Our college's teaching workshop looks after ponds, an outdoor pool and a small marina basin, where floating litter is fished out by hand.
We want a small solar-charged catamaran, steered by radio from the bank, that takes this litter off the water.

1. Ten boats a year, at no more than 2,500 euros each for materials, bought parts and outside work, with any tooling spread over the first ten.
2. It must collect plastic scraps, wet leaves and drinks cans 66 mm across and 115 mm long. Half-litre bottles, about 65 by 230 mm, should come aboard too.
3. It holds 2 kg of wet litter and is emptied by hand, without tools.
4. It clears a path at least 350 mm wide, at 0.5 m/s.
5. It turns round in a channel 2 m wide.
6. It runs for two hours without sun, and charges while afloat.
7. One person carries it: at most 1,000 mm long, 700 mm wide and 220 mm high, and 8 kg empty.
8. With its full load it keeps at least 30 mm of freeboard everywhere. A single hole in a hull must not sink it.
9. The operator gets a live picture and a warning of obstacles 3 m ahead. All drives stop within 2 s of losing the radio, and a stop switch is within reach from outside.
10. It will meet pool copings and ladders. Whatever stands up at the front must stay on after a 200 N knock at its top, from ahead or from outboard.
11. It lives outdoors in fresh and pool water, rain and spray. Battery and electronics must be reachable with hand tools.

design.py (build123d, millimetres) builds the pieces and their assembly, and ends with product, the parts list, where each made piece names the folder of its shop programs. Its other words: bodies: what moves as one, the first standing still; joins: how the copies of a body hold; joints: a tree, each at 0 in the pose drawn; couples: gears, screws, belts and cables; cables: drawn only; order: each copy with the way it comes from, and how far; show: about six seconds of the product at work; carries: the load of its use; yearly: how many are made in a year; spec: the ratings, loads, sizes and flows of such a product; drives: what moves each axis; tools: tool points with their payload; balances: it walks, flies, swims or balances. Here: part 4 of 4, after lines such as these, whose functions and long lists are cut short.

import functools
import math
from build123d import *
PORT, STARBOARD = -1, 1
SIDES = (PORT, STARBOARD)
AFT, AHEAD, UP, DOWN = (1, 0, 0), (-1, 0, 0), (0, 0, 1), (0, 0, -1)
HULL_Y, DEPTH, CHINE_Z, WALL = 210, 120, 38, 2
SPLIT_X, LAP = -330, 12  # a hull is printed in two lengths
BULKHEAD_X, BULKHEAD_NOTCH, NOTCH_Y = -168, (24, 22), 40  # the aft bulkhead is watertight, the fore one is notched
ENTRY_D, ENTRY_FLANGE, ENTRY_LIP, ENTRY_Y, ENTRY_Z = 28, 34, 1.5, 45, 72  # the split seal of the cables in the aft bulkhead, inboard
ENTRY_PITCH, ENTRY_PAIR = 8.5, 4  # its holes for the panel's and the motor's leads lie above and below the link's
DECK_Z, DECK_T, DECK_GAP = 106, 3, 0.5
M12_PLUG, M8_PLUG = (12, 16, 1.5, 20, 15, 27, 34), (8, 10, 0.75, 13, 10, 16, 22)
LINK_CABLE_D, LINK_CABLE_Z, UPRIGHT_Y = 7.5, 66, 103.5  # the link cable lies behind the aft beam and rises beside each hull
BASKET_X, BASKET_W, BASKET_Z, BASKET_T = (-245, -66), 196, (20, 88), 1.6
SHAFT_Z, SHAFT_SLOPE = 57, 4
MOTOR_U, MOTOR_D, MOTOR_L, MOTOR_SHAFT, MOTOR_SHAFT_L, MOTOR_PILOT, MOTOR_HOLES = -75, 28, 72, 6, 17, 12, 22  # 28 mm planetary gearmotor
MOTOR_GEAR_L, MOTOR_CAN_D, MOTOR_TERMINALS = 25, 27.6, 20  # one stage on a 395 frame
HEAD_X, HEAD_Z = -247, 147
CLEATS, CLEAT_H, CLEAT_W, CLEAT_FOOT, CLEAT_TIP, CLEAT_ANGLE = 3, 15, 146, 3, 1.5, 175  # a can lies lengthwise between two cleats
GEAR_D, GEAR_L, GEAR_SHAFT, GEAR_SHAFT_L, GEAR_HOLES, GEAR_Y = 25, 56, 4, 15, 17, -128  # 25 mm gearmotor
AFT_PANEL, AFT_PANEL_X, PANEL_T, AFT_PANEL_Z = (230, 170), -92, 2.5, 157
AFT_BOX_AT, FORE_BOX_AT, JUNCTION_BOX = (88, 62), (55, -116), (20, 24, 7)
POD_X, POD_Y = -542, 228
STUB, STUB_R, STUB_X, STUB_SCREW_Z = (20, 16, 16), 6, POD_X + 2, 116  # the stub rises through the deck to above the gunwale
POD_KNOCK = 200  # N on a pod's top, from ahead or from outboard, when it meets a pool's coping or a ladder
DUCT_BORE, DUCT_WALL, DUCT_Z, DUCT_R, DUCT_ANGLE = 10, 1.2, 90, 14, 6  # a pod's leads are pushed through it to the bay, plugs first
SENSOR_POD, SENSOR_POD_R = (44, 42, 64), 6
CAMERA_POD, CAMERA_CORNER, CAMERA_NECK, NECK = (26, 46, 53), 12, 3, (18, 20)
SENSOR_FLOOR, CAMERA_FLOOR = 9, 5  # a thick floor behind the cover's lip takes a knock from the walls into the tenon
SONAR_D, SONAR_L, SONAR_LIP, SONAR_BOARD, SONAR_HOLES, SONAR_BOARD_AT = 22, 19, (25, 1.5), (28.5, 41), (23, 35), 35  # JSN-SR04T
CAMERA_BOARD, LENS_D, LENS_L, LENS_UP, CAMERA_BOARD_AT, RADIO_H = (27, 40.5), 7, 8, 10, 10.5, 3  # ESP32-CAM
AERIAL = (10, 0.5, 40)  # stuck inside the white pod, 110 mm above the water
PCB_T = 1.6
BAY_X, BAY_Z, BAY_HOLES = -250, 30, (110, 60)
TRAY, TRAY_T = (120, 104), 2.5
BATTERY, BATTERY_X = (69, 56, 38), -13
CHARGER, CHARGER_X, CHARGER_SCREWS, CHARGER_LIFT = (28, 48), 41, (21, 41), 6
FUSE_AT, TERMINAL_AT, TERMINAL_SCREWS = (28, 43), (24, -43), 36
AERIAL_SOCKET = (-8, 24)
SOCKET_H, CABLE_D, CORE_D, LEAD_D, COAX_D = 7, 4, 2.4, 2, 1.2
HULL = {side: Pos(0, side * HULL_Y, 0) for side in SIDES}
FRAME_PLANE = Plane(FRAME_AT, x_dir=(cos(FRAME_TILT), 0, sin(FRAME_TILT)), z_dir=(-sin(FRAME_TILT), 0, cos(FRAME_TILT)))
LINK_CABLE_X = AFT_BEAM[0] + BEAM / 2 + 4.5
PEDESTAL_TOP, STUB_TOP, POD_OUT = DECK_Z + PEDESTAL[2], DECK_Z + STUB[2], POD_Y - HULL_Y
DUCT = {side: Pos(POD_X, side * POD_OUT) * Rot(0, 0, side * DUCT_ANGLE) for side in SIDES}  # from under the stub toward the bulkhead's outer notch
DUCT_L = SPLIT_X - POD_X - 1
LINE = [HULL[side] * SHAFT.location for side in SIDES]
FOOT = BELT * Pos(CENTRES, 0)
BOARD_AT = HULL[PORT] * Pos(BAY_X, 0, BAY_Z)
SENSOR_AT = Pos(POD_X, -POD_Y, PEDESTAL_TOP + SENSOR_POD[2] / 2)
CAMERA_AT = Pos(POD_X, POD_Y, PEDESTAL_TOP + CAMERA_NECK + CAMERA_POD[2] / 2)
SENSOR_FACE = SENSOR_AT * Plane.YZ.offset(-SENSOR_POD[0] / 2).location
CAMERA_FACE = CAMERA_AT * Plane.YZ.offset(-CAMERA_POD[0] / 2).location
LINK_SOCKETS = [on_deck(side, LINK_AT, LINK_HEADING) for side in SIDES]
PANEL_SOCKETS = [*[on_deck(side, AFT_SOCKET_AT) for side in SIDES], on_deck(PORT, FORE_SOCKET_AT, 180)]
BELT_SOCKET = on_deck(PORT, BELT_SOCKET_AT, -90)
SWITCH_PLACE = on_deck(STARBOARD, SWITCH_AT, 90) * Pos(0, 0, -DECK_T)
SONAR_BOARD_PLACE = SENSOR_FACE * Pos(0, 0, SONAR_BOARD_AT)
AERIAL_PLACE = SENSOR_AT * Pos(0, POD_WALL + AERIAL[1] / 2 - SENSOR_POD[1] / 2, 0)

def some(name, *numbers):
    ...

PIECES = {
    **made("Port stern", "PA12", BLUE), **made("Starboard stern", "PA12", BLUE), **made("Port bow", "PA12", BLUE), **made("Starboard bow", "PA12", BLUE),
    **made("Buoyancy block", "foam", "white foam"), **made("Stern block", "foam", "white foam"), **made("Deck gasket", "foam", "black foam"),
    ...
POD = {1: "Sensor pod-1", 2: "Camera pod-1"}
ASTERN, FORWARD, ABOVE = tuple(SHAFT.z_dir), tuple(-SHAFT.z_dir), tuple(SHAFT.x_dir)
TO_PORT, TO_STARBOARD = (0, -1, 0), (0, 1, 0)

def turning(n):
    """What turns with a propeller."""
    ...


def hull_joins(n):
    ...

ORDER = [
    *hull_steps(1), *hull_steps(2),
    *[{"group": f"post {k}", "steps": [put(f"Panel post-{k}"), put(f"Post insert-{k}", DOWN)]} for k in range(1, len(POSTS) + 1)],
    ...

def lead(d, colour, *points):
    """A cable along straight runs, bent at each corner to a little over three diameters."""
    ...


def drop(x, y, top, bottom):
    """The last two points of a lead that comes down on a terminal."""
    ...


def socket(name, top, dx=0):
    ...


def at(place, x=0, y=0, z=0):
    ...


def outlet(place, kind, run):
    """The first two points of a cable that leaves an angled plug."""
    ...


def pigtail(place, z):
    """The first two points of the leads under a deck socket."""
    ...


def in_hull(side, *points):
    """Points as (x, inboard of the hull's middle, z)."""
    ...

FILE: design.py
def link_cable():
    """From plug to plug, down beside each hull and along the aft beam."""
    port, starboard = ([outlet(place, M12_PLUG, 0)[0], *drop(LINK_CABLE_X, side * UPRIGHT_Y, DECK_Z + M12_PLUG[-2], LINK_CABLE_Z)]
                       for side, place in zip(SIDES, LINK_SOCKETS))
    return port + starboard[::-1]


def aft_panel_cores(n):
    """From the plug up to the junction box."""
    x, y, z = AFT_PANEL_X + AFT_BOX_AT[0], SIDES[n] * HULL_Y + AFT_BOX_AT[1], AFT_PANEL_Z - JUNCTION_BOX[2]
    return [lead(LEAD_D, colour, *[Vector(p) + Vector(0, -shift, 0) for p in outlet(PANEL_SOCKETS[n], M8_PLUG, 11 + shift)], (x + shift, y, 124), (x + shift, y + 6, z))
            for colour, shift in (("red", 1), ("black", -1))]


def aft_panel_lead(n):
    """From the deck socket through the bulkhead's seal."""
    z = ENTRY_Z + ENTRY_PITCH
    return [*pigtail(PANEL_SOCKETS[n], z), *in_hull(SIDES[n], (-78, ENTRY_Y - 7, z), (-120, ENTRY_Y, z), (BULKHEAD_X - 16, ENTRY_Y, z))]


def motor_core(n, across):
    """From one terminal of a drive motor through the bulkhead's seal."""
    side, low = SIDES[n], ENTRY_Z - ENTRY_PITCH
    x, y, z = at(LINE[n], 0, MOTOR_TERMINALS / 2 * side * across, MOTOR_U - MOTOR_L - 5)
    hole, run = ENTRY_Y - across * ENTRY_PAIR / 2, BULKHEAD_X + 11.5 - across * 1.2
    return [(x, y, z), *in_hull(side, (run, MOTOR_TERMINALS / 2 * across + 8, low), (run, hole, low), (BULKHEAD_X - 14 - across * 3, hole, low))]


def in_duct(side, across):
    """From the bay through the fore bulkhead's outer notch, along the duct and up the stub."""
    corner = 0.6 * DUCT_R
    return [at(HULL[side] * DUCT[side], x, across, z) for x, z in ((DUCT_L + 18, DUCT_Z), (corner, DUCT_Z), (0, DUCT_Z + corner))]


def on_tray(x, y, top, height):
    return drop(BAY_X + x, HULL_Y + y, top, BAY_Z + TRAY_T + height)


def terminal(way, top, row=0):
    """The block's ways are the motor's two, solar, 5 V, ground and battery, from aft."""
    return on_tray(TERMINAL_AT[0] + 11.5 - 4.6 * way, TERMINAL_AT[1] + row, top, 12)


def switch_lead(across, z):
    """From one terminal of the switch through the fore bulkhead's inner notch."""
    x, y, low = at(SWITCH_PLACE, 9 * across, 0, -22)
    return [(x + 3, y, low), (SPLIT_X - 14, y, low), *in_hull(STARBOARD, (SPLIT_X - 3, NOTCH_Y + 4 + 3 * across, z), (SPLIT_X + 16, NOTCH_Y + 4 + 3 * across, z))]


CHARGER_IN, CHARGER_OUT, CHARGER_TOP = CHARGER[1] / 2 - 4, 4 - CHARGER[1] / 2, CHARGER_LIFT + 11
PACK_X, BELT_LEAD_Y = BATTERY_X + 26, -246
SONAR_ACROSS, COAX_ACROSS = 1, -2.5  # they lie side by side in the port duct

# Solar rail, 18 V, 0.95 A: the three panels, each behind its diode, feed the charger through M8 deck sockets and 2 x 0.22 mm2. The port and fore
#   panels meet on the board (J4, J6) and cross in the link cable; the starboard panel goes straight there. An 18 V mains adapter can be plugged in
#   in a panel's place. The charger gives the pack 12.6 V, 1.3 A through the fuse; its black cable carries the minus and the pack's thermistor.
# Battery rail, 11.1 V, 2.4 A running and 5.6 A at most, 1 mm2: pack, 7.5 A fuse, main switch, terminal block, link cable, J1. The switch on the open
#   starboard foredeck is the stop: it cuts all drives. The controller also stops them a second after the radio link is lost, or under 9.6 V.
# Link cable, 6 x 0.75 mm2 PUR, with an M12 plug on each afterdeck: battery, ground, the starboard motor's two, 5 V and solar.
# Port motor: bridge U3, limited to 2.3 A, J3, 2 x 0.5 mm2. Starboard motor: bridge U4, 2.3 A, J1, link cable, terminal block, 2 x 0.5 mm2.
#   A propeller takes 0.06 N m at 1,000 rpm and pushes 2.4 N; the two drive the boat at about 0.6 m/s. Its gearmotor is rated 0.09 N m at 1.2 A.
#   Full throttle gives 970 rpm at 0.8 A on 11.1 V, and 1,090 rpm at 1 A on 12.6 V; only a fouled propeller reaches the limit, which is 0.18 N m.
# Belt motor: bridge U5, limited to 0.6 A, which is 0.75 N m, J5, M8 deck socket, 2 x 0.25 mm2. No brakes, encoders or fans.
# Each bridge reports its current to the controller. A drive that stays at its limit for half a second is reversed, and switched off at the third try.
# 5 V rail, 0.6 A, from converter U1. Behind a resettable fuse of their own: the distance sensor (J7, 4 x 0.14 mm2, trigger and echo) and the camera
#   (link cable, terminal block, 2 x 0.25 mm2), which sends by radio.
# 3.3 V rail, 0.25 A, from regulator U2: the controller U6, whose coaxial lead runs to the aerial in the white pod.
# The pods breathe through the ducts and the hulls' vents. A bead of silicone fixes each pod's leads to its floor
# Each cable ends in a keyed plug or a terminal, and has a hand's breadth of slack under the decks, where the guards keep it off all that turns;
#   plugs and slack are not drawn there
CABLES = [
    lead(CORE_D, "red", *on_tray(PACK_X, 8, 84, BATTERY[2])[::-1], *on_tray(FUSE_AT[0] - 8, FUSE_AT[1], 84, 24)),
    lead(CORE_D, "red", *switch_lead(-1, 88), *on_tray(FUSE_AT[0] + 8, FUSE_AT[1] + 2, 90, 24)),
    lead(CORE_D, "red", *switch_lead(1, 82), *terminal(5, 82, -3)),
    lead(CORE_D, "black", *on_tray(PACK_X, -14, 79, BATTERY[2])[::-1], *terminal(4, 79, 3)),
    lead(LINK_CABLE_D, "black", *link_cable()),
    lead(LINK_CABLE_D, "black", *pigtail(LINK_SOCKETS[0], ENTRY_Z), *in_hull(PORT, (BULKHEAD_X - 17, ENTRY_Y, ENTRY_Z)), *socket("link", ENTRY_Z - 6)),
    lead(LINK_CABLE_D, "black", *pigtail(LINK_SOCKETS[1], ENTRY_Z), *terminal(1, ENTRY_Z, -TERMINAL_AT[1] - ENTRY_Y)),
    lead(CABLE_D, "black", *on_tray(PACK_X, -4, 86, BATTERY[2])[::-1], *on_tray(CHARGER_X - 3, CHARGER_OUT, 86, CHARGER_TOP)),
    lead(CORE_D, "red", *on_tray(CHARGER_X + 3, CHARGER_OUT, 76, CHARGER_TOP)[::-1], *on_tray(FUSE_AT[0] + 8, FUSE_AT[1] - 3, 76, 24)),
    lead(CORE_D, "red", *terminal(2, 70, 5)[::-1], *on_tray(CHARGER_X - 1, CHARGER_IN, 70, CHARGER_TOP)),
    lead(CORE_D, "black", *terminal(4, 74, 5.5)[::-1], *on_tray(CHARGER_X - 4, CHARGER_IN, 74, CHARGER_TOP)),
    *aft_panel_cores(0), *aft_panel_cores(1),
    lead(CABLE_D, "black", *aft_panel_lead(0), *socket("port panel", 82)),
    lead(CABLE_D, "black", *aft_panel_lead(1), *on_tray(CHARGER_X + 3, CHARGER_IN, 82, CHARGER_TOP)),
    *[lead(LEAD_D, colour, *motor_core(0, across), *socket("port motor", 56 - 1.5 * across, -1.2 * across)) for colour, across in (("red", 1), ("black", -1))],
    *[lead(LEAD_D, colour, *motor_core(1, across), *terminal(0.5 - across / 2, 56 - 2 * across, 5)) for colour, across in (("red", 1), ("black", -1))],
    lead(CABLE_D, "black", *outlet(BELT_SOCKET, M8_PLUG, 34), (SPLIT_X, BELT_LEAD_Y, HEAD_Z), (HEAD_X, BELT_LEAD_Y, HEAD_Z), (HEAD_X, GEAR_Y - GEAR_L, HEAD_Z)),
    lead(CABLE_D, "black", *pigtail(BELT_SOCKET, 82), *in_hull(PORT, (SPLIT_X - 6, NOTCH_Y - 8, 82), (SPLIT_X + 8, NOTCH_Y - 8, 82)), *socket("belt motor", 82)),
    *[lead(LEAD_D, colour, at(FRAME_PLANE.location, FORE_BOX_AT[0] + 5 * shift, FORE_BOX_AT[1] - 6, -3.5), (over, FORE_BOX_AT[1] - 8, 129), (over, rail, 125),
           (down, rail - 16, 110), *[Vector(p) + Vector(0, shift, 0) for p in outlet(PANEL_SOCKETS[2], M8_PLUG, 10)[::-1]])
      for colour, shift, over, rail, down in (("white", 1, -443, -163, -425), ("black", -1, -462, -169, -460))],
    lead(CABLE_D, "black", *pigtail(PANEL_SOCKETS[2], 82), *socket("fore panel", 82)),
    lead(CABLE_D, "black", *socket("sonar", DUCT_Z)[::-1], *in_duct(PORT, SONAR_ACROSS), (POD_X, SONAR_ACROSS - POD_Y, PEDESTAL_TOP + 8),
         at(SONAR_BOARD_PLACE, 0, 4 - SONAR_BOARD[1] / 2, -SOCKET_H)),
    lead(CABLE_D, "black", at(SENSOR_FACE, z=SONAR_L - SONAR_LIP[1]), at(SONAR_BOARD_PLACE, z=-SOCKET_H)),
    lead(COAX_D, "grey", *drop(*at(BOARD_AT, *AERIAL_SOCKET)[:2], 96, BAY_Z + PCB_T + 3)[::-1], *in_hull(PORT, (SPLIT_X + 24, -NOTCH_Y - 6, 96)),
         *in_duct(PORT, COAX_ACROSS), (POD_X, COAX_ACROSS - POD_Y, PEDESTAL_TOP + SENSOR_FLOOR + 1), at(AERIAL_PLACE, 0, 1, 2 - AERIAL[2] / 2)),
    lead(CABLE_D, "black", *terminal(3, DUCT_Z, -3)[::-1], *in_duct(STARBOARD, 0), (POD_X, POD_Y, STUB_SCREW_Z), (POD_X + 2, POD_Y, PEDESTAL_TOP + 8),
         at(CAMERA_FACE, 11.5, -5, CAMERA_BOARD_AT + PCB_T + CABLE_D / 2)),
]

product = {
    "name": "Solar catamaran water surface cleaner",
    "yearly": 10,
    "pieces": PIECES,
    "bodies": {
        "boat": ["Port stern-1"],
        "port shaft": turning(1),
        "starboard shaft": turning(2),
        "head roller": ["Gearmotor shaft-1", "Roller coupling-1", "Head axle-1", "Roller tube-1", "Roller lagging-1",
                        *[copy for name in ("Link screw", "Bearing inner ring", "Head plug", "Roller screw") for copy in some(name, 1, 2)]],
        "foot roller": ["Foot tube-1", "Foot bush-1", "Foot bush-2"],
    },
    "joins": [
        *hull_joins(1), *hull_joins(2),
        ["Bearing outer ring-1", "Port side plate-1", "press"], ["Bearing outer ring-2", "Starboard side plate-1", "press"],
        ["Fore panel-1", "Panel frame-1", "glue"], ["Camera window-1", "Camera cover-1", "glue"], ["Battery pad-1", "Battery strap-1", "glue"],
        *[[copy, "Belt-1", "weld"] for copy in some("Cleat", *range(1, CLEATS + 1))],
        ["Brush bristles-1", "Brush back-1", "weld"], ["Brush back-1", "Brush bar-1", "glue"],
        ["Basket-1", "Aft beam-1", "rests"], ["Basket-1", "Fore beam-1", "rests"],
        ["Roller lagging-1", "Roller tube-1", "glue"], ["Gearmotor seal-1", "Motor housing-1", "press"], ["Breather membrane-1", "Motor housing-1", "glue"],
        ["Distance sensor-1", "Sensor cover-1", "glue"], ["Aerial-1", "Sensor pod-1", "glue"], ["Camera pad-1", "Camera pod-1", "glue"],
        *[[copy, "Aft beam-1", "tie"] for copy in some("Cable tie", 1, 2, 3)],
    ],
    "joints": [
        {"name": "port propeller", "type": "hinge", "on": "boat", "moves": "port shaft", "at": [0, -HULL_Y, SHAFT_Z], "axis": ASTERN},
        {"name": "starboard propeller", "type": "hinge", "on": "boat", "moves": "starboard shaft", "at": [0, HULL_Y, SHAFT_Z], "axis": ASTERN},
        {"name": "conveyor", "type": "hinge", "on": "boat", "moves": "head roller", "at": [HEAD_X, 0, HEAD_Z], "axis": TO_STARBOARD},
        {"name": "idler", "type": "hinge", "on": "boat", "moves": "foot roller", "at": list(FOOT.position), "axis": TO_STARBOARD},
    ],
    "couples": [{"follows": "idler", "drive": "conveyor", "between": ["Foot tube-1", "Roller lagging-1"], "belt": "Belt-1"}],
    "drives": [
        {"joint": "port propeller", "by": ["Drive motor-1", "Drive rotor-1"], "rated": 0.09, "peak": 0.18, "speed": 6000},
        {"joint": "starboard propeller", "by": ["Drive motor-2", "Drive rotor-2"], "rated": 0.09, "peak": 0.18, "speed": 6000},
        {"joint": "conveyor", "by": ["Gearmotor-1", "Gearmotor shaft-1"], "rated": 0.5, "peak": 0.75, "speed": 180},
    ],
    "tools": [{"on": "Basket-1", "at": [sum(BASKET_X) / 2, 0, BASKET_Z[0] + BASKET_T], "payload_kg": 2}],
    "carries": [{"on": ["Basket-1"], "newtons": 20}],
    "balances": True,  # it floats
    "cables": CABLES,
    "order": ORDER,
    "show": [
        {"move": {"port propeller": -1440, "starboard propeller": 1440, "conveyor": 450}, "seconds": 2.5, "steady": True},
        {"move": {"port propeller": -2160, "starboard propeller": 720, "conveyor": 720}, "seconds": 1.5, "steady": True},
        {"move": {"port propeller": -3240, "starboard propeller": 1800, "conveyor": 1080}, "seconds": 2, "steady": True},
    ],
    "spec": {"size": [878, 626, 195], "grams": 5700, "volts": 11.1, "watts": 26, "run_hours": 2,
             "loads": [{"on": POD[n], "newtons": POD_KNOCK, "way": list(way), "at": at(place, z=size[2] / 2)}
                       for n, place, size in ((1, SENSOR_AT, SENSOR_POD), (2, CAMERA_AT, CAMERA_POD)) for way in (AFT, (0, -SIDES[n - 1], 0))]},
}
